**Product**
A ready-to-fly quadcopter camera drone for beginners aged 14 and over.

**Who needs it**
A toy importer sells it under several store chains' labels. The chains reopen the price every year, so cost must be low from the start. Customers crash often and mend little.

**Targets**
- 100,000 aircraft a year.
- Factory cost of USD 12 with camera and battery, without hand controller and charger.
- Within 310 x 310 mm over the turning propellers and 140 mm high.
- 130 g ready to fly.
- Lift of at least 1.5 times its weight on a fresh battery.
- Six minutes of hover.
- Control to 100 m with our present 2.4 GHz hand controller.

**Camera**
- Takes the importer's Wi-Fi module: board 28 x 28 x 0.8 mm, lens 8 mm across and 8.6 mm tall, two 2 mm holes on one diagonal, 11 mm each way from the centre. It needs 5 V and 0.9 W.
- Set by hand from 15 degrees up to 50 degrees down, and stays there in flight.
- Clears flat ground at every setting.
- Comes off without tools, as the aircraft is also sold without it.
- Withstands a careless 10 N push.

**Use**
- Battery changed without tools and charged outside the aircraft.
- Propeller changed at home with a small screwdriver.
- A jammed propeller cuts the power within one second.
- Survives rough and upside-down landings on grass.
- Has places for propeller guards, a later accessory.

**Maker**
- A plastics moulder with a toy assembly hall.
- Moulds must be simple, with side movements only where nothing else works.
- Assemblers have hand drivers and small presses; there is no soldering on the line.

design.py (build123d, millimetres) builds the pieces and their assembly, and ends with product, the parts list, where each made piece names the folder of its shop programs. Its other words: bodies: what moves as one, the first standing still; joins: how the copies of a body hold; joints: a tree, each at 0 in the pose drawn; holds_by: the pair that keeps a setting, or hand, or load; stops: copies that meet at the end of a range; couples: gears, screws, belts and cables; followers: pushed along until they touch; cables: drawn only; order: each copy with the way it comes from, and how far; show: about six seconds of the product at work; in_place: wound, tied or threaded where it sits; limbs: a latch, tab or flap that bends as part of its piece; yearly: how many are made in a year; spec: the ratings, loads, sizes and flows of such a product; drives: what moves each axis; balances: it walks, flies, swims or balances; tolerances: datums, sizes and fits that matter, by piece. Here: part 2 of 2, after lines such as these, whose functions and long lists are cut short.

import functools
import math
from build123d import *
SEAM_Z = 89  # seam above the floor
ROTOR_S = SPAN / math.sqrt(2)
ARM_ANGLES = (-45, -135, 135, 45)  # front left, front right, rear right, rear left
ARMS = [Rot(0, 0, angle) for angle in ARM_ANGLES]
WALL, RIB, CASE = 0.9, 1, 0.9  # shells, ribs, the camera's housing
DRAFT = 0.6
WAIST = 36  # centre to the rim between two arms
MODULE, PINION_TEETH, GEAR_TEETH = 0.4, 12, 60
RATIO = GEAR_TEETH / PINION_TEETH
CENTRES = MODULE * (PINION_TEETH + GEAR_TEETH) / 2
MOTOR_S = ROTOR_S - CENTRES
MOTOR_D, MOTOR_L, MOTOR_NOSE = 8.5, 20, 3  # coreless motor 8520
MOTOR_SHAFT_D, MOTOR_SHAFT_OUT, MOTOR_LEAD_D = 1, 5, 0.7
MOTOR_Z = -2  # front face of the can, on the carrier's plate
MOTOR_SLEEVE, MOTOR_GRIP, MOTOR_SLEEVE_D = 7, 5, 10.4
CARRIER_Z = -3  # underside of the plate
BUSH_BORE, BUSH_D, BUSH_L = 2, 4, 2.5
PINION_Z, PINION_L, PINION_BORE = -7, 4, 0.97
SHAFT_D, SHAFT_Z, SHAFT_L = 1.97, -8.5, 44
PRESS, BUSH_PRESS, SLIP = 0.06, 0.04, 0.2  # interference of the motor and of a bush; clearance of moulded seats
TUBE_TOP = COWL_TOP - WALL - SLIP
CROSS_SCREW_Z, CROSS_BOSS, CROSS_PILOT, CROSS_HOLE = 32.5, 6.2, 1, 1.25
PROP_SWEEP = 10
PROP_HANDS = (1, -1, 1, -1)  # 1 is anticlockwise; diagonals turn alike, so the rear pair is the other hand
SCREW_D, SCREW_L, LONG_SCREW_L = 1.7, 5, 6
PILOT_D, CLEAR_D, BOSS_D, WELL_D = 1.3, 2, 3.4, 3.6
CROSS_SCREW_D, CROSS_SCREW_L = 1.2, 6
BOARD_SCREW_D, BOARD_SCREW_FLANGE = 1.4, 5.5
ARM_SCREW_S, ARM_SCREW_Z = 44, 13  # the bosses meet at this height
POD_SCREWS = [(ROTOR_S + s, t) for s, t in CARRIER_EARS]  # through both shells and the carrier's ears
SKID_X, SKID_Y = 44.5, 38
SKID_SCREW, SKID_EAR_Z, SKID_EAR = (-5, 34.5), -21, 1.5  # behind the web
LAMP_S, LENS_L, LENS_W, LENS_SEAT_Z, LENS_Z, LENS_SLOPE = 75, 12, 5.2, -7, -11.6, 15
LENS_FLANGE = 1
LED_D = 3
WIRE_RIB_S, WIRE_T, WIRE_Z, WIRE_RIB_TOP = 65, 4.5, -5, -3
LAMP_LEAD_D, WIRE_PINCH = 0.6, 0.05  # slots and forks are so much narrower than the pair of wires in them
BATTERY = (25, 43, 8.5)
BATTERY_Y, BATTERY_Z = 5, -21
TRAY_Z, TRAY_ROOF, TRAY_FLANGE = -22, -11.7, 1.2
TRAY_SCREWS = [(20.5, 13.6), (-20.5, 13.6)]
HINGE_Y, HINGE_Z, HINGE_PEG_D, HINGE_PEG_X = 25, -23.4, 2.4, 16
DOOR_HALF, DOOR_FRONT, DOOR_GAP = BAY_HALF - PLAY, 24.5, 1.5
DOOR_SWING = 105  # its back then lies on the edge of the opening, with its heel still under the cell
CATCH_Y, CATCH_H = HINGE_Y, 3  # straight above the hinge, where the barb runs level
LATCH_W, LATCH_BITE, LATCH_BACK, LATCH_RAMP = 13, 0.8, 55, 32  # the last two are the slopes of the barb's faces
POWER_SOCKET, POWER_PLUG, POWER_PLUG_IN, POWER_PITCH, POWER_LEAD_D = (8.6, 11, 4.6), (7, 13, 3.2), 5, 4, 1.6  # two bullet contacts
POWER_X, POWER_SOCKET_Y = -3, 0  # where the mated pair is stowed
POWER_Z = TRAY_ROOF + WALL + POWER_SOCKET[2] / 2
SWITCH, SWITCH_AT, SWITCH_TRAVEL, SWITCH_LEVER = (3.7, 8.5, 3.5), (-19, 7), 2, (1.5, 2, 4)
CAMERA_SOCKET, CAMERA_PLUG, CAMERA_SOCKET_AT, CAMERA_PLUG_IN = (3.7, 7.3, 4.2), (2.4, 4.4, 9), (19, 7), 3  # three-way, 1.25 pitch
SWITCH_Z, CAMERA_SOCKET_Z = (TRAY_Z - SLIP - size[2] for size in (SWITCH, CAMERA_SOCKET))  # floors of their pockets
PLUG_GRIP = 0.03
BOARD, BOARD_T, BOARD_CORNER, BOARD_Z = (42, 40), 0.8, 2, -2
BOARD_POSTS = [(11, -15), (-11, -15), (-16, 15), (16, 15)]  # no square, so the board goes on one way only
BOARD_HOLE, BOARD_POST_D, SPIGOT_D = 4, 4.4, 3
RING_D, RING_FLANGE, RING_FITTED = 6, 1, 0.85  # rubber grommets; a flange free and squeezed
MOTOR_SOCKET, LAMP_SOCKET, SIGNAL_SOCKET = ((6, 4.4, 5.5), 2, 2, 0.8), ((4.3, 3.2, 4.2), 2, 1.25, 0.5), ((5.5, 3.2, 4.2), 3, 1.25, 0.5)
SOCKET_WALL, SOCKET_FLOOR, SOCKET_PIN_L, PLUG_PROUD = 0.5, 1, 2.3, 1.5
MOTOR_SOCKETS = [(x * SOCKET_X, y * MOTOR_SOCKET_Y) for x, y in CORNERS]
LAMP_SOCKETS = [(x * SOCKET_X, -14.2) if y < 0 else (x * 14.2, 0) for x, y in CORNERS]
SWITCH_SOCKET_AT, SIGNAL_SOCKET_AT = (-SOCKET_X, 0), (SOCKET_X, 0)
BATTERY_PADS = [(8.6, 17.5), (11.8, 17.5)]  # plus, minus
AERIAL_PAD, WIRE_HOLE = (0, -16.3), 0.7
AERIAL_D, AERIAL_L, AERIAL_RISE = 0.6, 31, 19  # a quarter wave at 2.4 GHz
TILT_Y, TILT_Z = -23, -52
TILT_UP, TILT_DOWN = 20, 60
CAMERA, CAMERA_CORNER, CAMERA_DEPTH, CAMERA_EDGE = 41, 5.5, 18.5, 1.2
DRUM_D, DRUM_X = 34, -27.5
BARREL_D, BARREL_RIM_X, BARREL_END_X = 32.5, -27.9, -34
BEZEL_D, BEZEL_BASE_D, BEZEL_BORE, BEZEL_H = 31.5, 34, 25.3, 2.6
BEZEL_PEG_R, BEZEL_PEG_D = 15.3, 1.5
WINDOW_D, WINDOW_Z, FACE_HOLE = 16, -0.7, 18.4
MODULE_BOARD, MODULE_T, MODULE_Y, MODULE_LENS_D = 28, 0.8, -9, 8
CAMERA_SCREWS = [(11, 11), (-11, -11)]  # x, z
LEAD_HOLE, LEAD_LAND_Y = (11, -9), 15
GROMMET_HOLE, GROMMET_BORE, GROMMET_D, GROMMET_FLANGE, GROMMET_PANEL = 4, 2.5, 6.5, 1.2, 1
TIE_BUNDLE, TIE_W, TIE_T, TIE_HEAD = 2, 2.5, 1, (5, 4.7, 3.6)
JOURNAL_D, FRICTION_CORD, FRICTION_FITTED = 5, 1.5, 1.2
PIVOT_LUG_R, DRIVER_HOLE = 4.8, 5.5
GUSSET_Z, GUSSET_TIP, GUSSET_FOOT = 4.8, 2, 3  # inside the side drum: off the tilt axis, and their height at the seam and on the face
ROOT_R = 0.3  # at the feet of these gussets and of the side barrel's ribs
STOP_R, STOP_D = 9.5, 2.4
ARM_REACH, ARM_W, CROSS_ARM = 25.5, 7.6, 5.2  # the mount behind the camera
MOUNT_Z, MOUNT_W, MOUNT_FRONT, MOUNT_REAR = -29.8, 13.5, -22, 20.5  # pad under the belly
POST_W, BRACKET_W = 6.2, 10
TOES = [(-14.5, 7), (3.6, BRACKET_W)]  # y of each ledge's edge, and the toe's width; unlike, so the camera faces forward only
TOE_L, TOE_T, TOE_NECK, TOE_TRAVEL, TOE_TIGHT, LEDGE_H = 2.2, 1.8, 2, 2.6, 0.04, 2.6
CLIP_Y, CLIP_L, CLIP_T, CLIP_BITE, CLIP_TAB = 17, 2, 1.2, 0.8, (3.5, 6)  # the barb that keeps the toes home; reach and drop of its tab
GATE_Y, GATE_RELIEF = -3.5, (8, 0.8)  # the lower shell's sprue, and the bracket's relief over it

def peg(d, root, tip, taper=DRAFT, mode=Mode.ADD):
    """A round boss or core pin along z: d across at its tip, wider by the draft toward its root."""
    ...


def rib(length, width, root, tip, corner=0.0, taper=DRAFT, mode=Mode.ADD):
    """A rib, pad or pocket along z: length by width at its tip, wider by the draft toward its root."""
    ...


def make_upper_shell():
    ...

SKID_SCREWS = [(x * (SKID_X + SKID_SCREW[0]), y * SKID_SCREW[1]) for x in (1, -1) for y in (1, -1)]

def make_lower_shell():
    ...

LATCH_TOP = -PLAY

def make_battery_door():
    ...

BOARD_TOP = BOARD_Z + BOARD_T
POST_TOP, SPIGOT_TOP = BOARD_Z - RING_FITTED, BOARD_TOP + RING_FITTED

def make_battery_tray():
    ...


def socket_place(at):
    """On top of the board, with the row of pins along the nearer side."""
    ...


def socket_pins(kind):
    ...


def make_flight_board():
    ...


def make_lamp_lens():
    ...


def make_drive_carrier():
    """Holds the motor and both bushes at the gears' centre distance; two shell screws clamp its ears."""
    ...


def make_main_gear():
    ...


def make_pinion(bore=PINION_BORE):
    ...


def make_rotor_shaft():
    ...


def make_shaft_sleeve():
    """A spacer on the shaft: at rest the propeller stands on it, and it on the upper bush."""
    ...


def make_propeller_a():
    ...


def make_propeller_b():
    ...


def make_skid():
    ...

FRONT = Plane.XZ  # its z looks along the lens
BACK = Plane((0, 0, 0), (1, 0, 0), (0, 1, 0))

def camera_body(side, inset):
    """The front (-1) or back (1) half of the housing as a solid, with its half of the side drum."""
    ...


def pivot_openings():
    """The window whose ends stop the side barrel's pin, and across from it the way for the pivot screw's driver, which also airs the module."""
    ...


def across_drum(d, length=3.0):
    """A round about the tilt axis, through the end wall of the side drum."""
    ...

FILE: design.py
def make_camera_front():
    foot = CASE + GUSSET_FOOT - CAMERA / 2
    with BuildPart() as lug:  # carries the whole bore, so that the pivot is screwed up before the back goes on
        with BuildSketch(BACK):
            with Locations((DRUM_X + CASE / 2, 0)):
                Rectangle(CASE, 3 * PIVOT_LUG_R)
        extrude(amount=PIVOT_LUG_R + 1, taper=DRAFT)
        add(across_drum(2 * PIVOT_LUG_R), mode=Mode.INTERSECT)
    with BuildPart() as gussets:  # tie the drum's end wall to the housing, above and below the pivot screw's flange
        with Locations(FRONT.location * Pos((DRUM_X + foot) / 2, 0)), GridLocations(0, 2 * GUSSET_Z, 1, 2):
            rib(foot - DRUM_X, CASE, CAMERA_DEPTH, 0)
        with BuildSketch(Plane.XY):
            Polygon((DRUM_X + CASE + GUSSET_TIP, 0), (foot, -CAMERA_DEPTH), (0, -CAMERA_DEPTH), (0, 0), align=None)
        extrude(amount=DRUM_D / 2, both=True, mode=Mode.SUBTRACT)
        add(camera_body(-1, CASE / 2), mode=Mode.INTERSECT)
    with BuildPart() as front:
        add(camera_body(-1, 0))
        add(camera_body(-1, CASE), mode=Mode.SUBTRACT)
        add(gussets.part)
        fillet(front.edges(Select.NEW).filter_by(lambda edge: (edge @ 0.5).Y < -1), ROOT_R)
        add(pivot_openings(), mode=Mode.SUBTRACT)
        add(lug.part)
        add(across_drum(JOURNAL_D + 0.2), mode=Mode.SUBTRACT)
        with Locations(FRONT.location):
            with Locations(*CAMERA_SCREWS):
                peg(BOSS_D, CAMERA_DEPTH - CASE / 2, -MODULE_Y)
                peg(PILOT_D, -MODULE_Y, CAMERA_DEPTH - CASE, 0, Mode.SUBTRACT)
            with GridLocations(20, CAMERA - 2 * CASE - 1, 2, 2):
                rib(CASE, 1.5, CAMERA_DEPTH - CASE / 2, 0)
            with GridLocations(20, CAMERA - 2 * CASE - 1.4, 2, 2):
                rib(CASE - 0.1, 0.9, 0, -1.2)  # locate the back half
            peg(FACE_HOLE, CAMERA_DEPTH, CAMERA_DEPTH - CASE, 0, Mode.SUBTRACT)
            with PolarLocations(BEZEL_PEG_R, 4):
                peg(BEZEL_PEG_D + SLIP + 2 * CASE, CAMERA_DEPTH - CASE / 2, CAMERA_DEPTH - 2.4)
                peg(BEZEL_PEG_D + SLIP, CAMERA_DEPTH, CAMERA_DEPTH - 2.4, 0, Mode.SUBTRACT)
    return front.part


CAMERA_SEAT_Y = MODULE_Y + MODULE_T  # the back half's wells clamp the module's board


def make_camera_back():
    with BuildPart() as wells:
        with Locations(FRONT.location):
            with Locations(*CAMERA_SCREWS):
                peg(WELL_D + 2 * CASE, -CAMERA / 2, -CAMERA_SEAT_Y)
            with Locations(LEAD_HOLE):
                peg(GROMMET_D + 2 + 2 * CASE, -CAMERA / 2, GROMMET_PANEL - LEAD_LAND_Y)  # flat land for the grommet
        add(camera_body(1, CASE / 2) + Solid.make_box(CAMERA - 2, CAMERA, CAMERA - 2, Plane((1 - CAMERA / 2, -CAMERA, 1 - CAMERA / 2))), mode=Mode.INTERSECT)
    with BuildPart() as back:
        add(camera_body(1, 0))
        add(camera_body(1, CASE), mode=Mode.SUBTRACT)
        add(pivot_openings(), mode=Mode.SUBTRACT)
        add(across_drum(2 * (PIVOT_LUG_R + SLIP)), mode=Mode.SUBTRACT)
        add(wells.part)
        with Locations(FRONT.location):
            with Locations(*CAMERA_SCREWS):
                peg(WELL_D, -CAMERA / 2, -CAMERA_SEAT_Y - CASE, mode=Mode.SUBTRACT)
                peg(CLEAR_D, -CAMERA_SEAT_Y - CASE, -CAMERA_SEAT_Y, 0, Mode.SUBTRACT)
            with Locations(LEAD_HOLE):
                peg(GROMMET_D + 2, -CAMERA / 2, -LEAD_LAND_Y, mode=Mode.SUBTRACT)
                peg(GROMMET_HOLE, -LEAD_LAND_Y, GROMMET_PANEL - LEAD_LAND_Y, 0, Mode.SUBTRACT)
    return back.part


# Bezel, surround and window stand on the camera's face, with z along the lens.
SURROUND_R, SURROUND_FLANGE = 13.4, 0.9


def make_bezel():
    with BuildPart() as bezel:
        with BuildSketch(Plane.XZ) as profile:
            Polygon((SURROUND_R + 0.15, 0), (BEZEL_BASE_D / 2, 0), (BEZEL_BASE_D / 2 - 0.05, 0.5), (BEZEL_D / 2, BEZEL_H), (BEZEL_BORE / 2 + 0.05, BEZEL_H),
                    (BEZEL_BORE / 2, SURROUND_FLANGE), (SURROUND_R + 0.1, SURROUND_FLANGE), align=None)
            fillet(profile.vertices().group_by(Axis.Y)[-1], 0.4)
        revolve(axis=Axis.Z)
        with PolarLocations(BEZEL_PEG_R, 4):
            peg(BEZEL_PEG_D, 0, -2.2, 0)
        chamfer(bezel.edges().group_by(Axis.Z)[0], 0.25)
    return bezel.part


def make_lens_surround():
    rim, seat, eye = BEZEL_BORE / 2 - 0.1, WINDOW_D / 2 + 0.05, MODULE_LENS_D / 2 + 0.2
    with BuildPart() as surround:
        with BuildSketch(Plane.XZ):
            with BuildLine():
                Polyline((seat + 0.05, 0.4), (seat, WINDOW_Z), (seat - 1.1, WINDOW_Z), (eye + 0.02, -1.4), (eye, -2.4), (seat - 0.9, WINDOW_Z - CASE), (FACE_HOLE / 2 - 0.2, WINDOW_Z - CASE),
                         (FACE_HOLE / 2 - 0.1, 0), (SURROUND_R, 0), (SURROUND_R - 0.02, SURROUND_FLANGE), (rim, SURROUND_FLANGE), (rim - 0.05, 2.2), (rim - 0.9, 2.2))
                RadiusArc((rim - 0.9, 2.2), (seat + 0.05, 0.4), 9)  # the dish round the window
            make_face()
        revolve(axis=Axis.Z)
    return surround.part


def make_lens_window():
    r = WINDOW_D / 2
    with BuildPart() as window:
        with BuildSketch(Plane.XZ):
            with BuildLine():
                Polyline((r - 1.05, -0.2), (r - 1, WINDOW_Z), (r, WINDOW_Z), (r - 0.02, 0.5))
                TangentArc((0, 2.1), (r - 0.02, 0.5), tangent=(1, 0))
                Line((0, 2.1), (0, 1.05))
                TangentArc((0, 1.05), (r - 1.05, -0.2), tangent=(1, 0))
            make_face()
        revolve(axis=Axis.Z)
    return window.part


# Side barrel and bracket: z lies along the tilt axis, x points to the tail and y up.
JOURNAL_END = DRUM_X + CASE
FRICTION_SEAT = DRUM_X - FRICTION_FITTED
BARREL_FLOOR = BARREL_END_X + 1.2
PIVOT_SCREW_D, PIVOT_SCREW_L, PIVOT_FLANGE = 2, 5, 8


def make_side_barrel():
    floor, mid_tilt = BARREL_FLOOR, math.radians((TILT_DOWN - TILT_UP) / 2)
    arm, hub = ARM_REACH + ARM_W / 2, JOURNAL_D + 2 * FRICTION_CORD + 0.9
    with BuildPart() as barrel:
        peg(BARREL_D - 0.3, BARREL_RIM_X, BARREL_END_X, 1.3)
        fillet(barrel.edges().group_by(Axis.Z)[0], 0.8)
        with Locations((arm / 2, 0)):
            rib(arm, ARM_W, BARREL_RIM_X, BARREL_END_X, 1)
        peg(BARREL_D - 0.3 - 2 * CASE, BARREL_RIM_X, floor, 1.3, Mode.SUBTRACT)
        with Locations((ARM_REACH, 0)):
            rib(CROSS_ARM + 0.1, CROSS_ARM + 0.1, BARREL_RIM_X, floor, mode=Mode.SUBTRACT)  # square socket for the bracket
            peg(CLEAR_D, floor, BARREL_END_X, 0, Mode.SUBTRACT)
        with Locations(((BARREL_D / 2 + ARM_REACH - ARM_W / 2) / 2, 0)):
            rib(ARM_REACH - ARM_W / 2 - BARREL_D / 2, CROSS_ARM, BARREL_RIM_X, floor, mode=Mode.SUBTRACT)
        with GridLocations(0, (ARM_W + CROSS_ARM) / 2, 1, 2):
            rib(BARREL_D - 2 * CASE, RIB, floor, BARREL_RIM_X)  # carry the arm's walls on past the hub
        fillet(barrel.edges().filter_by(Axis.X).filter_by_position(Axis.X, -1, 1).group_by(Axis.Z)[0], ROOT_R)
        peg(hub, BARREL_RIM_X, FRICTION_SEAT, mode=Mode.SUBTRACT)  # room for the O-ring
        peg(hub, floor, FRICTION_SEAT)
        peg(JOURNAL_D, FRICTION_SEAT, JOURNAL_END + 0.05, 0)
        chamfer(barrel.edges().group_by(Axis.Z)[-1], 0.3)
        with BuildSketch(Plane.XY.offset(BARREL_END_X)):
            Circle(3.35)
            Circle(1.9, mode=Mode.SUBTRACT)
        extrude(amount=FRICTION_SEAT - CASE - BARREL_END_X, taper=1, mode=Mode.SUBTRACT)  # cores out the O-ring's seat
        peg(0.8 * PIVOT_SCREW_D, JOURNAL_END + 0.05, floor, 0, Mode.SUBTRACT)
        with Locations((-STOP_R * math.sin(mid_tilt), STOP_R * math.cos(mid_tilt))):
            peg(STOP_D - 0.02, floor, JOURNAL_END + 0.3)
        with Locations(Rot(0, 0, 90 + math.degrees(mid_tilt)) * Pos(STOP_R, 0)):
            rib(RIB, 3 * STOP_D, floor, BARREL_RIM_X)  # braces the stop pin
    return barrel.part


def make_camera_bracket():
    """A square cross arm, a post, and a foot that slides forward onto the belly's ledges until its barb clicks in; the tab frees it."""
    top, end, face = MOUNT_Z - TILT_Z, BARREL_FLOOR, BRACKET_W / 2
    fore, aft, nose, clip = ARM_REACH - POST_W / 2, ARM_REACH + POST_W / 2, TOES[0][0] - TILT_Y - TOE_L, CLIP_Y - TILT_Y
    knee, jaw, (reach, drop) = top - 9, top + LEDGE_H - TOE_TIGHT, CLIP_TAB
    outline = [(fore, -POST_W / 2), (aft, -POST_W / 2), (aft, top - CLIP_T - 0.6), (aft + 0.6, top - CLIP_T), (clip - 0.6, top - CLIP_T), (clip + reach - CLIP_T, top - drop - 0.6), (clip + reach, top - drop),
               (clip, top), (clip, top + CLIP_BITE), (clip - 0.7, top + CLIP_BITE), (clip - CLIP_L, top), (nose + 0.3, top), (nose, top - 0.3), (nose, top - 1.4), (nose + 3, top - 1.8), (fore, knee)]
    with BuildPart() as bracket:
        with BuildSketch(Plane((0, 0, face), (-1, 0, 0), (0, 0, -1))):
            Polygon(*[(-x, y) for x, y in outline[::-1]], align=None)
        extrude(amount=BRACKET_W, taper=DRAFT)
        with Locations((GATE_Y - TILT_Y, top)):
            rib(GATE_RELIEF[0], 2 * GATE_RELIEF[1], -face - 1, face, mode=Mode.SUBTRACT)
        for y, width in TOES:  # rigid, and a little tight on their ledges, so the camera cannot rock
            neck = y - TILT_Y
            with BuildSketch(Plane.XY.offset(face)):
                Polygon((neck, top - 0.5), (neck + TOE_NECK, top - 0.5), (neck + TOE_NECK, jaw + TOE_T), (neck - TOE_L + 0.5, jaw + TOE_T), (neck - TOE_L, jaw + TOE_T - 0.5), (neck - TOE_L, jaw + 0.4), (neck - TOE_L + 0.8, jaw), (neck, jaw), align=None)
            extrude(amount=-width, taper=DRAFT)
        with BuildSketch(Plane((0, 0, RIB - face))):  # cores out the gusset
            Polygon((nose + 7, top - 2.7), (fore - 0.3, knee + 1.6), (fore - 0.3, top - 2.7), align=None)
        extrude(amount=BRACKET_W, taper=-DRAFT, mode=Mode.SUBTRACT)
        with Locations((ARM_REACH, 0)):
            rib(CROSS_ARM, CROSS_ARM, -face, end)
            with Locations((0, (top - 0.8 - POST_W / 2) / 2)):
                rib(POST_W - 2 * RIB - 0.6, top - 0.8 + POST_W / 2 - 2 * RIB - 0.6, face, RIB - face, mode=Mode.SUBTRACT)
            rib(CROSS_ARM - 2 * RIB, CROSS_ARM - 2 * RIB, RIB - face, end + SCREW_L, mode=Mode.SUBTRACT)
            peg(PILOT_D, end, end + SCREW_L, 0, Mode.SUBTRACT)
    return bracket.part


# ---------------------------------------------------------------- bought parts

BELOW = (Align.CENTER, Align.CENTER, Align.MAX)
ABOVE = (Align.CENTER, Align.CENTER, Align.MIN)


def tapping_screw(d, length, flange=0.0):
    head, high = 1.9 * d, 0.83 * d
    collar = [(flange / 2, 0), (flange / 2, 0.5), (head / 2, 0.5)] if flange else [(head / 2, 0)]
    with BuildPart() as screw:
        with BuildSketch(Plane.XZ):
            Polygon((0, -length), (0.1 * d, -length), (d / 2, 0.8 * d - length), (d / 2, 0), *collar, (head / 2, 0.58 * high), (0.34 * head, high), (0, high), align=None)
        revolve(axis=Axis.Z)
        with Locations((0, 0, high)), PolarLocations(0, 2, 0, 180):
            Box(0.55 * head, 0.14 * head, 0.6 * high, align=BELOW, mode=Mode.SUBTRACT)  # cross recess
    return screw.part


def make_screw():
    return tapping_screw(SCREW_D, SCREW_L)


def make_long_screw():
    return tapping_screw(SCREW_D, LONG_SCREW_L)


def make_propeller_screw():
    return tapping_screw(CROSS_SCREW_D, CROSS_SCREW_L)


def make_board_screw():
    return tapping_screw(BOARD_SCREW_D, LONG_SCREW_L, BOARD_SCREW_FLANGE)


def make_pivot_screw():
    return tapping_screw(PIVOT_SCREW_D, PIVOT_SCREW_L, PIVOT_FLANGE)


def make_motor_can():
    with BuildPart() as can:
        Cylinder(MOTOR_D / 2, MOTOR_L, align=BELOW)
        fillet(can.edges().group_by(Axis.Z)[-1], 0.4)
        Cylinder(MOTOR_NOSE / 2, 0.5, align=ABOVE)
        with Locations((0, 0, -MOTOR_L)):
            Cylinder(MOTOR_D / 2 - 0.5, 0.8, mode=Mode.SUBTRACT)  # the brush cap lies inside the rim
        with Locations((0, 0, 0.5)):
            Hole(MOTOR_SHAFT_D / 2 + 0.03, MOTOR_L - 1.5)
    return can.part


def make_motor_shaft():
    with BuildPart() as shaft:
        with Locations((0, 0, MOTOR_SHAFT_OUT)):
            Cylinder(MOTOR_SHAFT_D / 2, MOTOR_SHAFT_OUT + MOTOR_L - 3, align=BELOW)
        chamfer(shaft.edges().group_by(Axis.Z)[-1], 0.1)
    return shaft.part


def make_bush():
    with BuildPart() as bush:
        Cylinder(BUSH_D / 2, BUSH_L, align=ABOVE)
        Hole(BUSH_BORE / 2)
        chamfer(bush.edges().filter_by(GeomType.CIRCLE), 0.15)
    return bush.part


def make_friction_ring():
    with BuildPart() as ring:
        Torus((JOURNAL_D + FRICTION_CORD) / 2, FRICTION_CORD / 2)
    return ring.part


def grommet(hole, bore, d, flange, panel):
    """The panel's outer face is at z = 0."""
    with BuildPart() as part:
        with Locations((0, 0, flange / 2), (0, 0, -panel - flange / 2)):
            Cylinder(d / 2, flange)
        fillet(part.edges(), 0.35 * flange)
        Cylinder(hole / 2, panel, align=BELOW)
        Hole(bore / 2)
    return part.part


def make_damping_ring():
    return grommet(BOARD_HOLE, SPIGOT_D, RING_D, RING_FLANGE, BOARD_T)


def make_grommet():
    return grommet(GROMMET_HOLE, GROMMET_BORE, GROMMET_D, GROMMET_FLANGE, GROMMET_PANEL)


def make_lead_tie():
    """Drawn tight round the camera's lead behind the grommet, it takes a pull off the solder joints."""
    r, (length, _, high) = TIE_BUNDLE / 2, TIE_HEAD
    with BuildPart() as tie:
        with Locations((-r - TIE_T / 2, 0, -r - high / 2)):
            Box(*TIE_HEAD)
            fillet(tie.edges().filter_by(Axis.Z), length / 5)
            fillet(tie.faces().sort_by(Axis.Z)[0].edges(), TIE_T / 3)
            Box(2 * TIE_T, TIE_W + 0.6, high, mode=Mode.SUBTRACT)
            Box(TIE_T, TIE_W, high)  # the tail, cut flush
        with BuildSketch(Plane.XZ):
            Circle(r + TIE_T)
            Rectangle(r + TIE_T, r + TIE_T, align=(Align.MAX, Align.MAX))
            Circle(r, mode=Mode.SUBTRACT)
            Rectangle(r, r, align=(Align.MAX, Align.MAX), mode=Mode.SUBTRACT)
        extrude(amount=TIE_W / 2, both=True)
    return tie.part


def make_led():
    with BuildPart() as led:
        Cylinder(LED_D / 2, 5.15, align=ABOVE)
        fillet(led.edges().group_by(Axis.Z)[-1], 1.45)
        Cylinder(1.9, 1, align=ABOVE)
        with GridLocations(2.5, 0, 2, 1):
            Box(0.5, 0.5, 4, align=BELOW)
    return led.part


def make_battery():
    width, length, thick = BATTERY
    with BuildPart() as battery:
        with Locations((0, -2, 0)):
            Box(width, length - 4, thick, align=ABOVE)
        fillet(battery.edges().filter_by(Axis.Y), 2)
        fillet(battery.faces().sort_by(Axis.Y)[0].edges(), 1.5)
        with Locations((0, length / 2 - 2, 0.5)):
            Box(width - 4, 4, thick - 1, align=ABOVE)  # protection board under its tape
        fillet(battery.faces().sort_by(Axis.Y)[-1].edges(), 0.8)
        with BuildSketch(Plane.YZ.offset(2)):  # pull tab, folded up behind the door
            with BuildLine():
                FilletPolyline((length / 2 - 1, 2), (length / 2 + 4, 2), (length / 2 + 6, 17), radius=2)
            trace(line_width=0.2)
        extrude(amount=6)
    return battery.part


def keyed(width, length, high, key):
    """A plug's body, standing on z = 0; the two corners that are cut off let it in one way only."""
    with BuildPart() as body:
        Box(width, length, high, align=ABOVE)
        chamfer(body.edges().filter_by(Axis.Z).group_by(Axis.X)[-1], key)
    return body.part


def make_battery_socket():
    width, _, high = POWER_PLUG
    with BuildPart() as socket:
        Box(*POWER_SOCKET)
        fillet(socket.edges().filter_by(Axis.Y), 0.6)
        add(Plane.XZ.offset(-POWER_SOCKET[1] / 2).location * keyed(width - PLUG_GRIP, high - PLUG_GRIP, POWER_PLUG_IN, 1), mode=Mode.SUBTRACT)
    return socket.part


def make_battery_plug():
    width, length, high = POWER_PLUG
    with BuildPart() as plug:
        add(Plane.XZ.offset(-length / 2).location * keyed(width, high, length, 1))
    return plug.part


def make_camera_socket():
    with BuildPart() as socket:
        Box(*CAMERA_SOCKET, align=ABOVE)
        add(keyed(CAMERA_PLUG[0] - PLUG_GRIP, CAMERA_PLUG[1] - PLUG_GRIP, CAMERA_PLUG_IN, 0.8), mode=Mode.SUBTRACT)
        with Locations((0, 0, CAMERA_SOCKET[2])), GridLocations(0, 1.25, 1, 3):
            Box(0.3, 0.3, 2, align=ABOVE)
    return socket.part


def make_camera_plug():
    with BuildPart() as plug:
        add(Pos(0, 0, -CAMERA_PLUG[2]) * keyed(*CAMERA_PLUG, 0.8))
    return plug.part


def board_plug(kind, less=0.0):
    length, width, high = kind[0]
    with BuildPart() as plug:
        add(Pos(0, 0, SOCKET_FLOOR) * Rot(0, 0, 90) * keyed(width - 2 * SOCKET_WALL - less, length - 2 * SOCKET_WALL - less, high - SOCKET_FLOOR + PLUG_PROUD, 0.6))
    return plug.part


def board_socket(kind):
    cavity = board_plug(kind, PLUG_GRIP)
    with BuildPart() as socket:
        Box(*kind[0], align=ABOVE)
        add(cavity, mode=Mode.SUBTRACT)
        with Locations(*socket_pins(kind)):
            Cylinder(kind[3] / 2 - 0.08, SOCKET_PIN_L, align=BELOW)
    return socket.part


def make_motor_socket():
    return board_socket(MOTOR_SOCKET)


def make_motor_plug():
    return board_plug(MOTOR_SOCKET)


def make_lamp_socket():
    return board_socket(LAMP_SOCKET)


def make_lamp_plug():
    return board_plug(LAMP_SOCKET)


def make_switch_socket():
    return board_socket(LAMP_SOCKET)


def make_switch_plug():
    return board_plug(LAMP_SOCKET)


def make_signal_socket():
    return board_socket(SIGNAL_SOCKET)


def make_signal_plug():
    return board_plug(SIGNAL_SOCKET)


def make_switch_body():
    width, length, high = SWITCH
    with BuildPart() as body:
        Box(width - 0.4, length - 0.4, high, align=ABOVE)
        with Locations((0, 0, 0.8)):
            Box(width, length, high - 0.8, align=ABOVE)  # steel frame
        with Locations((0, 0, high)):
            Box(SWITCH_LEVER[0] + 0.2, SWITCH_LEVER[1] + SWITCH_TRAVEL + 0.02, 2, mode=Mode.SUBTRACT)
        with GridLocations(0, 2.5, 1, 3):
            Box(0.4, 0.6, 3.2, align=BELOW)
    return body.part


def make_switch_lever():
    with BuildPart() as lever:
        with Locations((0, -SWITCH_TRAVEL / 2, SWITCH[2] - 0.95)):
            Box(SWITCH_LEVER[0], SWITCH_LEVER[1], SWITCH_LEVER[2] + 0.95, align=ABOVE)
    return lever.part


def make_aerial():
    with BuildPart() as aerial:
        with BuildLine(Plane.YZ):
            FilletPolyline((0, 0), (0, AERIAL_RISE), (AERIAL_RISE - AERIAL_L, AERIAL_RISE), radius=3)
        with BuildSketch():
            Circle(AERIAL_D / 2)
        sweep()
    return aerial.part


def make_camera_module():
    aerial = make_aerial()
    with BuildPart() as module:
        with BuildSketch():
            RectangleRounded(MODULE_BOARD, MODULE_BOARD, 2)
            with Locations(*CAMERA_SCREWS):
                Circle(CLEAR_D / 2, mode=Mode.SUBTRACT)
        extrude(amount=-MODULE_T)
        Box(10, 10, 4, align=ABOVE)  # lens holder over the sensor
        Cylinder(MODULE_LENS_D / 2, 8.6, align=ABOVE)
        with Locations((0, 0, 8.6)):
            Cone(1.5, 3.2, 0.8, align=BELOW, mode=Mode.SUBTRACT)
        with Locations((-2, 3, -MODULE_T)):
            Box(13, 12, 1.8, align=BELOW)  # screening can over the Wi-Fi chip
        with Locations((3, -8, -MODULE_T)):
            Box(5, 5, 1, align=BELOW)
        add(Location((-3, -10, 0), (180, 0, 0)) * aerial)
    return module.part


# ---------------------------------------------------------------- places

BODY = Pos(0, 0, SEAM_Z)
DRIVES = [BODY * arm * Pos(ROTOR_S, 0) for arm in ARMS]
MOTORS = [drive * Pos(-CENTRES, 0, MOTOR_Z) * Rot(180, 0, 0) for drive in DRIVES]
PROP_ANGLES = (-PROP_SWEEP, PROP_SWEEP, PROP_SWEEP, -PROP_SWEEP)
ROTORS = [Pos(drive.position) * Rot(0, 0, angle) for drive, angle in zip(DRIVES, PROP_ANGLES)]
LAMPS = [BODY * arm * Pos(LAMP_S, 0) for arm in ARMS]
TILT = BODY * Pos(0, TILT_Y, TILT_Z)
VIEW = TILT * Rot(-TILT_UP, 0, 0)
FACE = VIEW * FRONT.location * Pos(0, 0, CAMERA_DEPTH)
MOUNT = TILT * Plane.YZ.location
LEAD_PLACE = VIEW * BACK.location * Pos(LEAD_HOLE[0], -LEAD_HOLE[1], LEAD_LAND_Y)
SWITCH_PLACE = BODY * Pos(*SWITCH_AT, SWITCH_Z + SWITCH[2]) * Rot(0, 180, 0)
POWER_PLUG_Y = POWER_SOCKET_Y + POWER_SOCKET[1] / 2 - POWER_PLUG_IN + POWER_PLUG[1] / 2
BOARD_PLACE = BODY * Pos(0, 0, BOARD_Z)
UPWARD = Rot(180, 0, 0)

if __name__ == "__main__":
    screw, long_screw, bush, skid, led = make_screw(), make_long_screw(), make_bush(), make_skid(), make_led()
    carrier, can, motor_shaft, pinion = make_drive_carrier(), make_motor_can(), make_motor_shaft(), make_pinion()
    gear, shaft, sleeve, cross_screw = make_main_gear(), make_rotor_shaft(), make_shaft_sleeve(), make_propeller_screw()
    prop_a, prop_b, lens, ring = make_propeller_a(), make_propeller_b(), make_lamp_lens(), make_damping_ring()
    board_screw, motor_socket, motor_plug, lamp_socket, lamp_plug = make_board_screw(), make_motor_socket(), make_motor_plug(), make_lamp_socket(), make_lamp_plug()
    assembly = Compound(children=[
        BODY * make_lower_shell(),  # Lower shell-1
        BODY * make_upper_shell(),  # Upper shell-1
        *[BODY * arm * Pos(ARM_SCREW_S, 0, ARM_SCREW_Z - WALL) * UPWARD * screw for arm in ARMS],  # Shell screw
        *[BODY * arm * Pos(s, t, CARRIER_Z - WALL) * UPWARD * long_screw for arm in ARMS for s, t in POD_SCREWS],  # Pod screw
        BODY * make_battery_door(),  # Battery door-1
        BODY * make_battery_tray(),  # Battery tray-1
        *[BODY * Pos(x, y, TRAY_Z + TRAY_FLANGE) * screw for x, y in TRAY_SCREWS],  # Tray screw
        BODY * Pos(0, BATTERY_Y, BATTERY_Z) * make_battery(),  # Battery-1
        BODY * Pos(POWER_X, POWER_SOCKET_Y, POWER_Z) * make_battery_socket(),  # Battery socket-1
        BODY * Pos(POWER_X, POWER_PLUG_Y, POWER_Z) * make_battery_plug(),  # Battery plug-1
        BOARD_PLACE * make_flight_board(),  # Flight board-1
        BOARD_PLACE * Pos(*AERIAL_PAD) * Rot(0, 0, 180) * make_aerial(),  # Aerial-1

        *[BODY * Pos(x, y, BOARD_TOP) * ring for x, y in BOARD_POSTS],  # Damping ring
        *[BODY * Pos(x, y, SPIGOT_TOP) * board_screw for x, y in BOARD_POSTS],  # Board screw
        *[BOARD_PLACE * socket_place(at) * motor_socket for at in MOTOR_SOCKETS],  # Motor socket
        *[BOARD_PLACE * socket_place(at) * motor_plug for at in MOTOR_SOCKETS],  # Motor plug
        *[BOARD_PLACE * socket_place(at) * lamp_socket for at in LAMP_SOCKETS],  # Lamp socket
        *[BOARD_PLACE * socket_place(at) * lamp_plug for at in LAMP_SOCKETS],  # Lamp plug
        BOARD_PLACE * socket_place(SWITCH_SOCKET_AT) * make_switch_socket(),  # Switch socket-1
        BOARD_PLACE * socket_place(SWITCH_SOCKET_AT) * make_switch_plug(),  # Switch plug-1
        BOARD_PLACE * socket_place(SIGNAL_SOCKET_AT) * make_signal_socket(),  # Signal socket-1
        BOARD_PLACE * socket_place(SIGNAL_SOCKET_AT) * make_signal_plug(),  # Signal plug-1
        SWITCH_PLACE * make_switch_body(),  # Switch body-1
        SWITCH_PLACE * make_switch_lever(),  # Switch lever-1
        BODY * Pos(*CAMERA_SOCKET_AT, CAMERA_SOCKET_Z) * make_camera_socket(),  # Camera socket-1
        BODY * Pos(*CAMERA_SOCKET_AT, CAMERA_SOCKET_Z + CAMERA_PLUG_IN) * make_camera_plug(),  # Camera plug-1
        *[lamp * lens for lamp in LAMPS],  # Lamp lens
        *[lamp * Pos(0, 0, LENS_SEAT_Z + LENS_FLANGE + 1) * UPWARD * Rot(0, 0, 90) * led for lamp in LAMPS],  # LED
        *[drive * carrier for drive in DRIVES],  # Drive carrier
        *[drive * Pos(0, 0, z) * bush for drive in DRIVES for z in (CARRIER_Z, TUBE_TOP - BUSH_L)],  # Bush
        *[motor * can for motor in MOTORS],  # Motor can
        *[motor * motor_shaft for motor in MOTORS],  # Motor shaft
        *[drive * Pos(-CENTRES, 0, PINION_Z) * Rot(0, 0, 180 / PINION_TEETH) * pinion for drive in DRIVES],  # Pinion
        *[drive * gear for drive in DRIVES],  # Main gear
        *[rotor * Pos(0, 0, SHAFT_Z) * shaft for rotor in ROTORS],  # Rotor shaft
        *[rotor * Pos(0, 0, TUBE_TOP) * sleeve for rotor in ROTORS],  # Shaft sleeve
        *[rotor * prop_a for rotor, hand in zip(ROTORS, PROP_HANDS) if hand > 0],  # Propeller A
        *[rotor * prop_b for rotor, hand in zip(ROTORS, PROP_HANDS) if hand < 0],  # Propeller B
        *[rotor * Pos(0, CROSS_BOSS / 2, CROSS_SCREW_Z) * Rot(-90, 0, 0) * cross_screw for rotor in ROTORS],  # Propeller screw
        *[BODY * Rot(0, 0, angle) * Pos(SKID_X, 0) * skid for angle in (0, 180)],  # Skid
        *[BODY * Pos(x, y, SKID_EAR_Z - SKID_EAR) * UPWARD * screw for x, y in SKID_SCREWS],  # Skid screw
        MOUNT * make_camera_bracket(),  # Camera bracket-1
        MOUNT * make_side_barrel(),  # Side barrel-1
        MOUNT * Pos(ARM_REACH, 0, BARREL_END_X) * UPWARD * screw,  # Bracket screw-1
        MOUNT * Pos(0, 0, DRUM_X - FRICTION_FITTED / 2) * make_friction_ring(),  # Friction ring-1
        MOUNT * Pos(0, 0, JOURNAL_END + 0.05) * make_pivot_screw(),  # Pivot screw-1
        VIEW * make_camera_front(),  # Camera front-1
        VIEW * make_camera_back(),  # Camera back-1
        VIEW * FRONT.location * Pos(0, 0, -MODULE_Y) * make_camera_module(),  # Camera module-1
        *[VIEW * FRONT.location * Pos(x, z, -CAMERA_SEAT_Y - CASE) * UPWARD * long_screw for x, z in CAMERA_SCREWS],  # Camera screw
        LEAD_PLACE * make_grommet(),  # Grommet-1
        LEAD_PLACE * Pos(0, 0, -GROMMET_PANEL - GROMMET_FLANGE - TIE_HEAD[1] / 2) * Rot(-90, 0, 0) * make_lead_tie(),  # Lead tie-1
        FACE * make_bezel(),  # Bezel-1
        FACE * make_lens_surround(),  # Lens surround-1
        FACE * make_lens_window(),  # Lens window-1
    ])


# ---------------------------------------------------------------- wiring


def point(place, x=0.0, y=0.0, z=0.0):
    return [round(v, 2) for v in (place * Pos(x, y, z)).position]


def wire(d, colour, points, first, last, bodies=None):
    """A wire through points; it leaves along first and arrives along last."""
    inner = [(Vector(b) - Vector(a)).normalized() + (Vector(c) - Vector(b)).normalized() for a, b, c in zip(points, points[1:], points[2:])]
    ways = [[round(v, 3) for v in Vector(way).normalized()] for way in (first, *inner, last)]
    return {"d": d, "finish": f"{colour} plastic", "through": [list(stop) for stop in zip(bodies or ["frame"] * len(points), points, ways)]}


UP, DOWN = (0, 0, 1), (0, 0, -1)


def plug_exits(kind, at):
    """Where the wires leave a plug on the board, from pin 1 on."""
    return [Vector(point(BOARD_PLACE * socket_place(at) * pin, z=kind[0][2] + PLUG_PROUD)) for pin in socket_pins(kind)]


def arm_wires(k):
    """The motor's own leads and the lamp's, from their plugs through the slotted rib of arm k. Their slack lies in the arch over the board."""
    arm, motor_top, wires = BODY * ARMS[k], MOTOR_Z + MOTOR_L - 0.4, []
    fork = MOTOR_S - MOTOR_SLEEVE_D / 2 - MOTOR_LEAD_D
    for pole, side in enumerate((1, -1)):
        def lead(d, colour, start, t, rest, last):
            over = [point(arm, 27, 1.6 * t + side * d / 2, 11), point(arm, 37, 1.3 * t + side * d / 2, 7), point(arm, 46, 1.2 * t + side * d / 2, 2), point(arm, 57, t + side * d / 2, -2.5), point(arm, WIRE_RIB_S, t + side * d / 2, WIRE_Z)]
            return wire(d, colour, [[round(v, 2) for v in start], *over, *[point(arm, *at) for at in rest]], UP, last)

        t = side * MOTOR_LEAD_D / 2
        to_motor = [(LAMP_S, WIRE_T + t, WIRE_Z + 1), (85, 1.5 + t, 0), (fork - 1.6, t, 1.8), (fork, t, 4.5), (MOTOR_S - 5, t, 9.5), (MOTOR_S - 4.7, t, 13), (MOTOR_S - 4.7, t, motor_top + 1),
                    (MOTOR_S - 2.4, side * 1, motor_top + 3.6), (MOTOR_S - 0.2, side * 1.6, motor_top + 1.3), (MOTOR_S - 0.2, side * 1.6, motor_top)]
        to_lamp = [(70, -2.5 + side * 1.1, WIRE_Z + 2), (LAMP_S - 0.3, side * 1.25, LENS_SEAT_Z + LENS_FLANGE + 4.4)]
        colour = (("red", "blue") if PROP_HANDS[k] < 0 else ("white", "black"))[pole]
        wires.append(lead(MOTOR_LEAD_D, colour, plug_exits(MOTOR_SOCKET, MOTOR_SOCKETS[k])[1 - pole], WIRE_T, to_motor, DOWN))
        wires.append(lead(LAMP_LEAD_D, ("red", "black")[pole], plug_exits(LAMP_SOCKET, LAMP_SOCKETS[k])[1 - pole], -WIRE_T, to_lamp, tuple(Vector(1, 0, 0).rotate(Axis.Z, ARM_ANGLES[k]))))
    return wires


def battery_wires():
    """The cell's lead, and the board's, which lies in a loop on the tray and unrolls until the socket is out of the door."""
    wires, bend = [], 3 * POWER_LEAD_D
    cell_end, plug_end, socket_end = BATTERY_Y + BATTERY[1] / 2, POWER_PLUG_Y + POWER_PLUG[1] / 2, POWER_SOCKET_Y - POWER_SOCKET[1] / 2
    for side, colour, (x, y) in zip((1, -1), ("red", "black"), BATTERY_PADS):
        pin = POWER_X + side * POWER_PITCH / 2
        loop = [(cell_end, POWER_Z - 2 * bend), (cell_end + bend, POWER_Z - bend), (cell_end, POWER_Z), (DOOR_FRONT - 2, POWER_Z), (plug_end, POWER_Z)]
        wires.append(wire(POWER_LEAD_D, colour, [point(BODY, pin, *at) for at in loop], (0, 1, 0), (0, -1, 0)))
        roll = [(x, y, BOARD_Z), (x, y - 1.8, POWER_Z + 1.8), (x, y - 6.5, POWER_Z), (x, socket_end + 3, POWER_Z), (x, socket_end, POWER_Z), ((x + pin) / 2, socket_end - (x - pin) / 2, POWER_Z), (pin, socket_end, POWER_Z)]
        wires.append(wire(POWER_LEAD_D, colour, [point(BODY, *at) for at in roll], DOWN, (0, 1, 0)))
    return wires


def belly_wires():
    """The ready-made leads of the switch and the camera socket, round the board's edge to their plugs."""
    def lead(d, colour, at, pin, z, end):
        out, (x, y) = math.copysign(1, at[0]), at
        way = [point(BODY, x, y + pin, z), point(BODY, x + out * 4.5, (y + pin + end.Y) / 2, -9), point(BODY, end.X + out * 6, end.Y, 5), point(BODY, end.X + out * 3, end.Y, 8.5)]
        return wire(d, colour, [*way, [round(v, 2) for v in end]], UP, DOWN)

    switch = zip((0, -2.5), plug_exits(LAMP_SOCKET, SWITCH_SOCKET_AT))
    camera = zip((-1.25, 0, 1.25), plug_exits(SIGNAL_SOCKET, SIGNAL_SOCKET_AT), ("yellow", "black", "red"))
    return [*[lead(0.8, "red", SWITCH_AT, pin, SWITCH_Z + SWITCH[2] + 3, end) for pin, end in switch],
            *[lead(0.7, colour, CAMERA_SOCKET_AT, pin, CAMERA_SOCKET_Z + CAMERA_SOCKET[2] + 1.8, end) for pin, end, colour in camera]]


def camera_wires():
    """From the plug, in a slack loop behind the camera, through the grommet and the tie to the module."""
    wires, (x, y), (hole_x, hole_z) = [], CAMERA_SOCKET_AT, LEAD_HOLE
    for pin, colour in zip((1, 0, -1), ("red", "black", "yellow")):
        plug_end = CAMERA_SOCKET_Z + CAMERA_PLUG_IN - CAMERA_PLUG[2]
        loose = [point(BODY, x, y + pin * 1.25, plug_end), point(BODY, x - 3 + pin * 0.8, y + 7 + pin * 0.6, -52)]
        fixed = [point(VIEW, hole_x + pin * 0.4, depth, hole_z + (0.25 if pin else -0.45)) for depth in (CAMERA / 2 + 1, LEAD_LAND_Y, 7, CAMERA_SEAT_Y)]
        wires.append(wire(0.7, colour, loose + fixed, DOWN, tuple(Vector(0, -1, 0).rotate(Axis.X, -TILT_UP)), ["frame"] * 2 + ["camera"] * 4))
    return wires


# ---------------------------------------------------------------- product

FOUR = (1, 2, 3, 4)
PROPELLERS = {1: "Propeller A-1", 2: "Propeller B-1", 3: "Propeller A-2", 4: "Propeller B-2"}
SLIDE_SWITCH = "slide switch SPDT, 8.5 x 3.7, 2 mm travel, lever 4, 0.5 A"
BLACK, SILVER = "#121214 glossy plastic", "#d8d9dc silver paint"
MOTOR_RPM, VOLTS, MOTOR_OHMS, IDLE_AMPS = 50000, 3.7, 0.41, 0.15  # the resistance is an estimate
MOTOR = f"coreless motor {MOTOR_D} x {MOTOR_L}, shaft {MOTOR_SHAFT_D}, {VOLTS} V, {MOTOR_RPM} rpm, {MOTOR_OHMS} ohm"
MOTOR_AMPS, LIMIT_AMPS = 2.2, 2.6  # at full throttle on a fresh cell, and the most that the board lets a motor draw
# One rotor at full throttle, an estimate, with 0.06 ohm in cell, plug and fuse: the four lift 1.7 times the weight on a fresh cell and 1.5 at half charge.
# They hover at 5600 rpm and 1.4 A a motor.
THRUST, ROTOR_RPM = 0.61, 7200
ROTOR_NM_PER_AMP = VOLTS / (MOTOR_RPM * math.pi / 30) * RATIO * 0.85  # after the losses in mesh and bushes


def made(folder, material, finish):
    return {"folder": folder, "material": material, "finish": finish}


def connector(name, grams):
    return {"bought": name, "material": "PA6", "finish": "white plastic", "grams": grams}


def copies(name, count):
    return [f"{name}-{n + 1}" for n in range(count)]


def put(names, way=UP, travel=30):
    return {"put": [names] if isinstance(names, str) else names, "from": [round(v, 4) for v in way], "travel": travel}


def drive_steps(n):
    return [
        {"group": f"motor {n}", "steps": [{"put": [f"Motor can-{n}", f"Motor shaft-{n}"]}, put(f"Pinion-{n}", DOWN, 10)]},
        {"group": f"spindle {n}", "steps": [{"put": [f"Rotor shaft-{n}"]}, put(f"Main gear-{n}", DOWN, 10)]},
        {"group": f"drive {n}", "steps": [{"put": [f"Drive carrier-{n}"]}, put(f"Bush-{2 * n - 1}", DOWN, 10), put(f"Bush-{2 * n}", UP, 10),
                                          put(f"@spindle {n}", DOWN, 50), put(f"@motor {n}", UP, 30)]},
        put(f"@drive {n}", UP, 40),
    ]


SOCKETS, PLUGS = ([*copies(f"Motor {half}", 4), *copies(f"Lamp {half}", 4), f"Switch {half}-1", f"Signal {half}-1"] for half in ("socket", "plug"))
FORWARD = tuple(Vector(0, -1, 0).rotate(Axis.X, -TILT_UP))
REARWARD = tuple(-v for v in FORWARD)
SPIN = {f"rotor {n}": hand for n, hand in zip(FOUR, PROP_HANDS)}

product = {
    "name": "Quadcopter camera drone",
    "yearly": 100000,
    "pieces": {
        "Upper shell": made("upper_shell", "ABS", BLACK),
        "Lower shell": made("lower_shell", "ABS", BLACK),
        "Battery door": made("battery_door", "ABS", BLACK),
        "Battery tray": made("battery_tray", "ABS", "black plastic"),
        "Flight board": made("flight_board", "FR4", "red"),
        "Lamp lens": made("lamp_lens", "PC", "clear"),
        "Drive carrier": made("drive_carrier", "PA6-GF30", "black plastic"),
        "Pinion": made("pinion", "acetal (POM)", "white plastic"),
        "Main gear": made("main_gear", "PA6", "white plastic"),
        "Rotor shaft": made("rotor_shaft", "stainless steel 420", "stainless steel"),
        "Shaft sleeve": made("shaft_sleeve", "acetal (POM)", "black plastic"),
        "Propeller A": made("propeller_a", "PP", "#161618 plastic"),
        "Propeller B": made("propeller_b", "PP", "#161618 plastic"),
        "Skid": made("skid", "PP", BLACK),
        "Camera bracket": made("camera_bracket", "ABS", "black plastic"),
        "Side barrel": made("side_barrel", "ABS", SILVER),
        "Camera front": made("camera_front", "ABS", SILVER),
        "Camera back": made("camera_back", "ABS", SILVER),
        "Bezel": made("bezel", "ABS", "white plastic"),
        "Lens surround": made("lens_surround", "ABS", "#08080a plastic"),
        "Lens window": made("lens_window", "PC", "clear"),
        "Motor can": {"bought": MOTOR, "material": "steel, nickel plated", "finish": "nickel", "grams": 4.82},
        "Motor shaft": {"bought": MOTOR, "material": "stainless steel", "finish": "steel", "grams": 0.18},
        "Bush": {"bought": "sintered bronze bush 2 x 4 x 2.5", "material": "sintered bronze SINT-A50, oil-soaked", "finish": "bronze", "grams": 0.15},
        "Battery": {"bought": "lithium polymer pouch cell 852540, 3.7 V, 600 mAh, 25 C, with protection board, thermistor and pull tab", "material": "foil pouch, lithium polymer", "finish": "silver foil", "grams": 16},
        "Battery plug": {"bought": "keyed two-pin battery plug, gold bullet contacts at 4 pitch, 15 A", "material": "PA6", "finish": "red plastic", "grams": 0.45},
        "Battery socket": {"bought": "keyed two-pin battery socket, gold bullet contacts at 4 pitch, 15 A", "material": "PA6", "finish": "red plastic", "grams": 0.45},
        "Camera socket": connector("keyed three-pin socket, 1.25 pitch, 1 A", 0.1),
        "Camera plug": connector("keyed three-pin plug, 1.25 pitch, 1 A", 0.1),
        "Motor socket": connector("keyed two-pin board socket, 2 pitch, 3 A", 0.13),
        "Motor plug": connector("keyed two-pin plug, 2 pitch, 3 A", 0.07),
        "Lamp socket": connector("keyed two-pin board socket, 1.25 pitch, 1 A", 0.05),
        "Lamp plug": connector("keyed two-pin plug, 1.25 pitch, 1 A", 0.03),
        "Switch socket": connector("keyed two-pin board socket, 1.25 pitch, 1 A", 0.05),
        "Switch plug": connector("keyed two-pin plug, 1.25 pitch, 1 A", 0.03),
        "Signal socket": connector("keyed three-pin board socket, 1.25 pitch, 1 A", 0.06),
        "Signal plug": connector("keyed three-pin crimp plug, 1.25 pitch, 1 A", 0.04),
        "Switch body": {"bought": SLIDE_SWITCH, "material": "zinc steel", "finish": "zinc steel", "grams": 0.24},
        "Switch lever": {"bought": SLIDE_SWITCH, "material": "pom", "finish": "black plastic", "grams": 0.04},
        "LED": {"bought": "LED 3", "finish": "clear"},
        "Camera module": {"bought": "Wi-Fi camera module 2 megapixel with fixed-focus lens, 5 V 0.9 W", "material": "FR4", "finish": "#14142a plastic", "grams": 3},
        "Aerial": {"bought": "wire aerial 2.4 GHz, tinned copper 0.6 x 31", "material": "copper", "finish": "tin", "grams": 0.08},
        "Grommet": {"bought": "rubber grommet for a 4 mm hole, 4 x 2.5, 1 mm panel", "material": "rubber", "finish": "black rubber", "grams": 0.1},
        "Lead tie": {"bought": "nylon tie 2.5 wide, drawn tight on a 2 mm lead", "material": "pa66", "finish": "natural white nylon", "grams": 0.3},
        "Damping ring": {"bought": "soft rubber grommet for a 4 mm hole, 4 x 3, 0.8 mm board", "material": "rubber", "finish": "black rubber", "grams": 0.05},
        "Friction ring": {"bought": "ORING 5x1.5"},
        "Shell screw": {"bought": "TAPPING 1.7x5"},
        "Pod screw": {"bought": "TAPPING 1.7x6"},
        "Tray screw": {"bought": "TAPPING 1.7x5"},
        "Skid screw": {"bought": "TAPPING 1.7x5", "finish": "blackened steel"},
        "Bracket screw": {"bought": "TAPPING 1.7x5"},
        "Board screw": {"bought": "flange head tapping screw 1.4 x 6, flange 5.5, cross recess", "material": "steel", "finish": "zinc steel", "grams": 0.17,
                        "threads": [{"male": True, "d": BOARD_SCREW_D, "pitch": -0.5, "from": [0, 0, 0], "to": [0, 0, -LONG_SCREW_L]}]},
        "Camera screw": {"bought": "TAPPING 1.7x6"},
        "Propeller screw": {"bought": "TAPPING 1.2x6", "finish": "blackened steel"},
        "Pivot screw": {"bought": "flange head tapping screw 2 x 5, flange 8, cross recess", "material": "steel", "finish": "zinc steel", "grams": 0.35,
                        "threads": [{"male": True, "d": PIVOT_SCREW_D, "pitch": -0.8, "from": [0, 0, 0], "to": [0, 0, -PIVOT_SCREW_L]}]},
    },
    "bodies": {
        "frame": ["Lower shell-1", "Upper shell-1"],
        **{f"rotor {n}": [f"Rotor shaft-{n}", f"Main gear-{n}", f"Shaft sleeve-{n}", PROPELLERS[n], f"Propeller screw-{n}"] for n in FOUR},  # the sleeve is free on the shaft
        **{f"motor {n}": [f"Motor shaft-{n}", f"Pinion-{n}"] for n in FOUR},
        "camera": ["Camera front-1", "Camera back-1", "Camera module-1", *copies("Camera screw", 2), "Grommet-1", "Lead tie-1", "Bezel-1", "Lens surround-1", "Lens window-1"],
        "door": ["Battery door-1"],
        "switch": ["Switch lever-1"],
    },
    "joins": [
        *[[f"Bush-{k + 1}", f"Drive carrier-{k // 2 + 1}", "press"] for k in range(8)],  # against shoulders, shut in by gear and sleeve
        *[[f"Motor can-{n}", f"Drive carrier-{n}", "press"] for n in FOUR],  # on three crush ribs, against the carrier's plate, under a rib of the tower
        *[[f"Pinion-{n}", f"Motor shaft-{n}", "press"] for n in FOUR],  # by a reamed bore
        *[[f"Main gear-{n}", f"Rotor shaft-{n}", "press"] for n in FOUR],  # on a knurl
        *[[f"Lamp lens-{n}", "Lower shell-1", "glue"] for n in FOUR],
        *[[f"LED-{n}", f"Lamp lens-{n}", "glue"] for n in FOUR],
        ["Aerial-1", "Flight board-1", "solder"],
        *[[socket, "Flight board-1", "solder"] for socket in SOCKETS],
        *[[plug, socket, "press"] for plug, socket in zip(PLUGS, SOCKETS)],  # held by their spring contacts and pulled out by hand
        ["Battery socket-1", "Battery tray-1", "rests"],  # on its lead, tucked into the lane between tray and board
        ["Battery plug-1", "Battery socket-1", "press"],  # held by its spring contacts and pulled out by hand
        ["Camera plug-1", "Camera socket-1", "press"],  # held by its spring contacts and pulled out by hand
        ["Camera bracket-1", "Lower shell-1", "snap"],
        ["Bezel-1", "Camera front-1", "glue"],
        ["Lens window-1", "Lens surround-1", "glue"],
    ],
    "joints": [
        *[{"name": f"rotor {n}", "type": "hinge", "on": "frame", "moves": f"rotor {n}", "at": point(DRIVES[n - 1], z=TUBE_TOP / 2), "axis": UP} for n in FOUR],
        *[{"name": f"motor {n}", "type": "hinge", "on": "frame", "moves": f"motor {n}", "at": point(MOTORS[n - 1]), "axis": UP} for n in FOUR],
        {"name": "camera tilt", "type": "hinge", "on": "frame", "moves": "camera", "at": point(TILT, DRUM_X), "axis": [1, 0, 0], "range": [0, TILT_UP + TILT_DOWN], "holds_by": ["Friction ring-1", "Camera front-1"]},
        {"name": "battery door", "type": "hinge", "on": "frame", "moves": "door", "at": point(BODY, 0, HINGE_Y, HINGE_Z), "axis": [-1, 0, 0], "range": [0, DOOR_SWING], "holds_by": ["Battery door-1", "Battery tray-1"]},
        {"name": "power switch", "type": "slide", "on": "frame", "moves": "switch", "at": point(SWITCH_PLACE, z=SWITCH[2]), "axis": [0, 1, 0], "range": [0, SWITCH_TRAVEL], "holds_by": ["Switch lever-1", "Switch body-1"]},
    ],
    "limbs": [{"name": "latch", "of": "Battery door-1", "box": [[-LATCH_W / 2 - 0.2, CATCH_Y - 5, -2], [LATCH_W / 2 + 0.2, WAIST - 2, 1]], "at": point(BODY, 0, WAIST - 2, LATCH_TOP - WALL / 2), "axis": [1, 0, 0], "range": [0, 7]}],
    "followers": [{"joint": "latch", "between": ["latch", "Battery tray-1"], "toward": -1}],
    "stops": [
        {"joint": "camera tilt", "at": 0, "between": ["Side barrel-1", "Camera front-1"]},
        {"joint": "camera tilt", "at": TILT_UP + TILT_DOWN, "between": ["Side barrel-1", "Camera back-1"]},
        {"joint": "battery door", "at": 0, "between": ["Battery door-1", "Battery tray-1"]},
        {"joint": "battery door", "at": DOOR_SWING, "between": ["Battery door-1", "Lower shell-1"]},
    ],
    "couples": [{"follows": f"motor {n}", "drive": f"rotor {n}", "ratio": -RATIO, "between": [f"Pinion-{n}", f"Main gear-{n}"]} for n in FOUR],
    "drives": [{"joint": f"rotor {n}", "by": [f"Motor can-{n}", f"Motor shaft-{n}"], "rated": round(ROTOR_NM_PER_AMP * (MOTOR_AMPS - IDLE_AMPS), 4),
                "peak": round(ROTOR_NM_PER_AMP * (LIMIT_AMPS - IDLE_AMPS), 4), "speed": ROTOR_RPM * 6} for n in FOUR],
    "balances": True,
    "tolerances": {"Drive carrier": {"features": [{"at": [-CENTRES, 0, 0], "d": MOTOR_D - PRESS, "size": [-0.045, 0.045]}]}},  # over the crush ribs
    # Rails
    #   VBAT  3.7 V from the cell (15 A at 25 C), through its protection, the 15 A plug and the 15 A fuse F1: 8.8 A at full throttle, 10.4 A with all four motors at their limit
    #   VSW   3.7 V from the plug through the 0.75 A resettable fuse F2 and the slide switch: 0.4 A into the step-up converter U5
    #   +5V   5 V from U5, down to a cell of 2.5 V: camera 0.18 A, lamps 0.04 A, regulator 0.03 A
    #   +3V0  3.0 V from the regulator U4 (0.25 A): controller U1, inertial sensor U2, radio U3, barometer U6
    # Loads
    #   Motors 1 to 4: 2.2 A; low-side MOSFETs Q1 to Q4 (CSD16327Q3) with flyback diodes; two wires along each arm to a 3 A plug, each hand's motor wired to suit.
    #     U1 reads a 20 milliohm shunt under each MOSFET in every pulse and holds the motor to 2.6 A; after half a second at that limit it stops all four until the throttle is shut.
    #   Lamps 1 to 4: 10 mA; MOSFET Q5 and a resistor each; two wires along each arm to a plug
    #   Camera: +5V, ground and a shutter line from U1; three wires from the signal plug to the belly socket, three from the camera's plug
    #   Stop: the switch, on two wires and a plug, takes the supply from U1, and pull-down resistors hold Q1 to Q4 off. There are no brakes or encoders.
    "cables": [*[w for k in range(4) for w in arm_wires(k)], *battery_wires(), *belly_wires(), *camera_wires()],
    "order": [
        {"put": ["Lower shell-1"]},
        put(copies("Lamp lens", 4)),
        put(copies("LED", 4)),
        put(["Switch body-1", "Switch lever-1"], UP, 50),
        put("Camera socket-1", UP, 50),
        put("Battery door-1", UP, 50),
        {"put": ["Battery-1"], "path": [[0, -12, 0], [0, 0, 50]]},  # the user plugs the cell in outside the open door, slides it home and tucks the plug in, last of all
        {"put": ["Battery tray-1"], "path": [[0, 0, 3.5], [0, -10, 0], [0, 0, 50]]},
        put(copies("Tray screw", 2), UP, 50),
        *[step for n in FOUR for step in drive_steps(n)],
        {"group": "battery lead", "steps": [{"put": ["Battery socket-1"]}, put("Battery plug-1", (0, 1, 0), 10)]},
        put("@battery lead"),
        {"group": "flight board", "steps": [{"put": ["Flight board-1"]}, put(SOCKETS, UP, 10), put("Aerial-1"), put(copies("Damping ring", 4), UP, 10)]},  # soldered on the bench, with the battery socket's lead
        put("@flight board"),
        put(copies("Board screw", 4)),
        put(PLUGS, UP, 10),
        put("Upper shell-1", UP, 50),
        put(copies("Shell screw", 4) + copies("Pod screw", 8), DOWN, 50),
        put(copies("Shaft sleeve", 4)),
        put(list(PROPELLERS.values())),
        *[put(f"Propeller screw-{n}", tuple(Vector(0, 1, 0).rotate(Axis.Z, PROP_ANGLES[n - 1])), 10) for n in FOUR],
        {"group": "camera face", "steps": [{"put": ["Camera front-1"]}, put("Lens surround-1", FORWARD, 10), put("Lens window-1", FORWARD, 10), put("Bezel-1", FORWARD, 10), put("Camera module-1", REARWARD)]},
        {"group": "camera rear", "steps": [{"put": ["Camera back-1"]}, put("Grommet-1", REARWARD, 10), {"put": ["Lead tie-1"], "in_place": "tied"}]},
        {"group": "camera", "steps": [{"put": ["Side barrel-1"]}, put("Friction ring-1", (1, 0, 0), 10), put("@camera face", (1, 0, 0), 10),
                                      {"put": ["Pivot screw-1"], "path": [[8, 0, 0], [round(30 * v, 2) for v in REARWARD]]}, put("@camera rear", REARWARD, 45),
                                      put(copies("Camera screw", 2), REARWARD, 40), put("Camera bracket-1", (1, 0, 0), 60), put("Bracket screw-1", (-1, 0, 0), 10)]},
        {"put": ["@camera"], "path": [[0, TOE_TRAVEL, 0], [0, 0, -20]]},
        put("Camera plug-1", DOWN, 10),
        put(copies("Skid", 2), DOWN, 25),
        put(copies("Skid screw", 4), DOWN, 10),
    ],
    "show": [
        {"light": True, "move": {name: 360 * hand for name, hand in SPIN.items()}, "seconds": 1.5},
        {"move": {**{name: 1800 * hand for name, hand in SPIN.items()}, "camera tilt": TILT_UP + TILT_DOWN}, "seconds": 2.5, "steady": True},
        {"move": {**{name: 2880 * hand for name, hand in SPIN.items()}, "camera tilt": TILT_UP}, "seconds": 2, "steady": True},
    ],
    "spec": {"size": [280, None, None], "grams": 130, "volts": VOLTS, "watts": 20, "run_hours": 0.1,
             "loads": [{"on": name, "newtons": THRUST, "way": UP} for name in PROPELLERS.values()]},
}
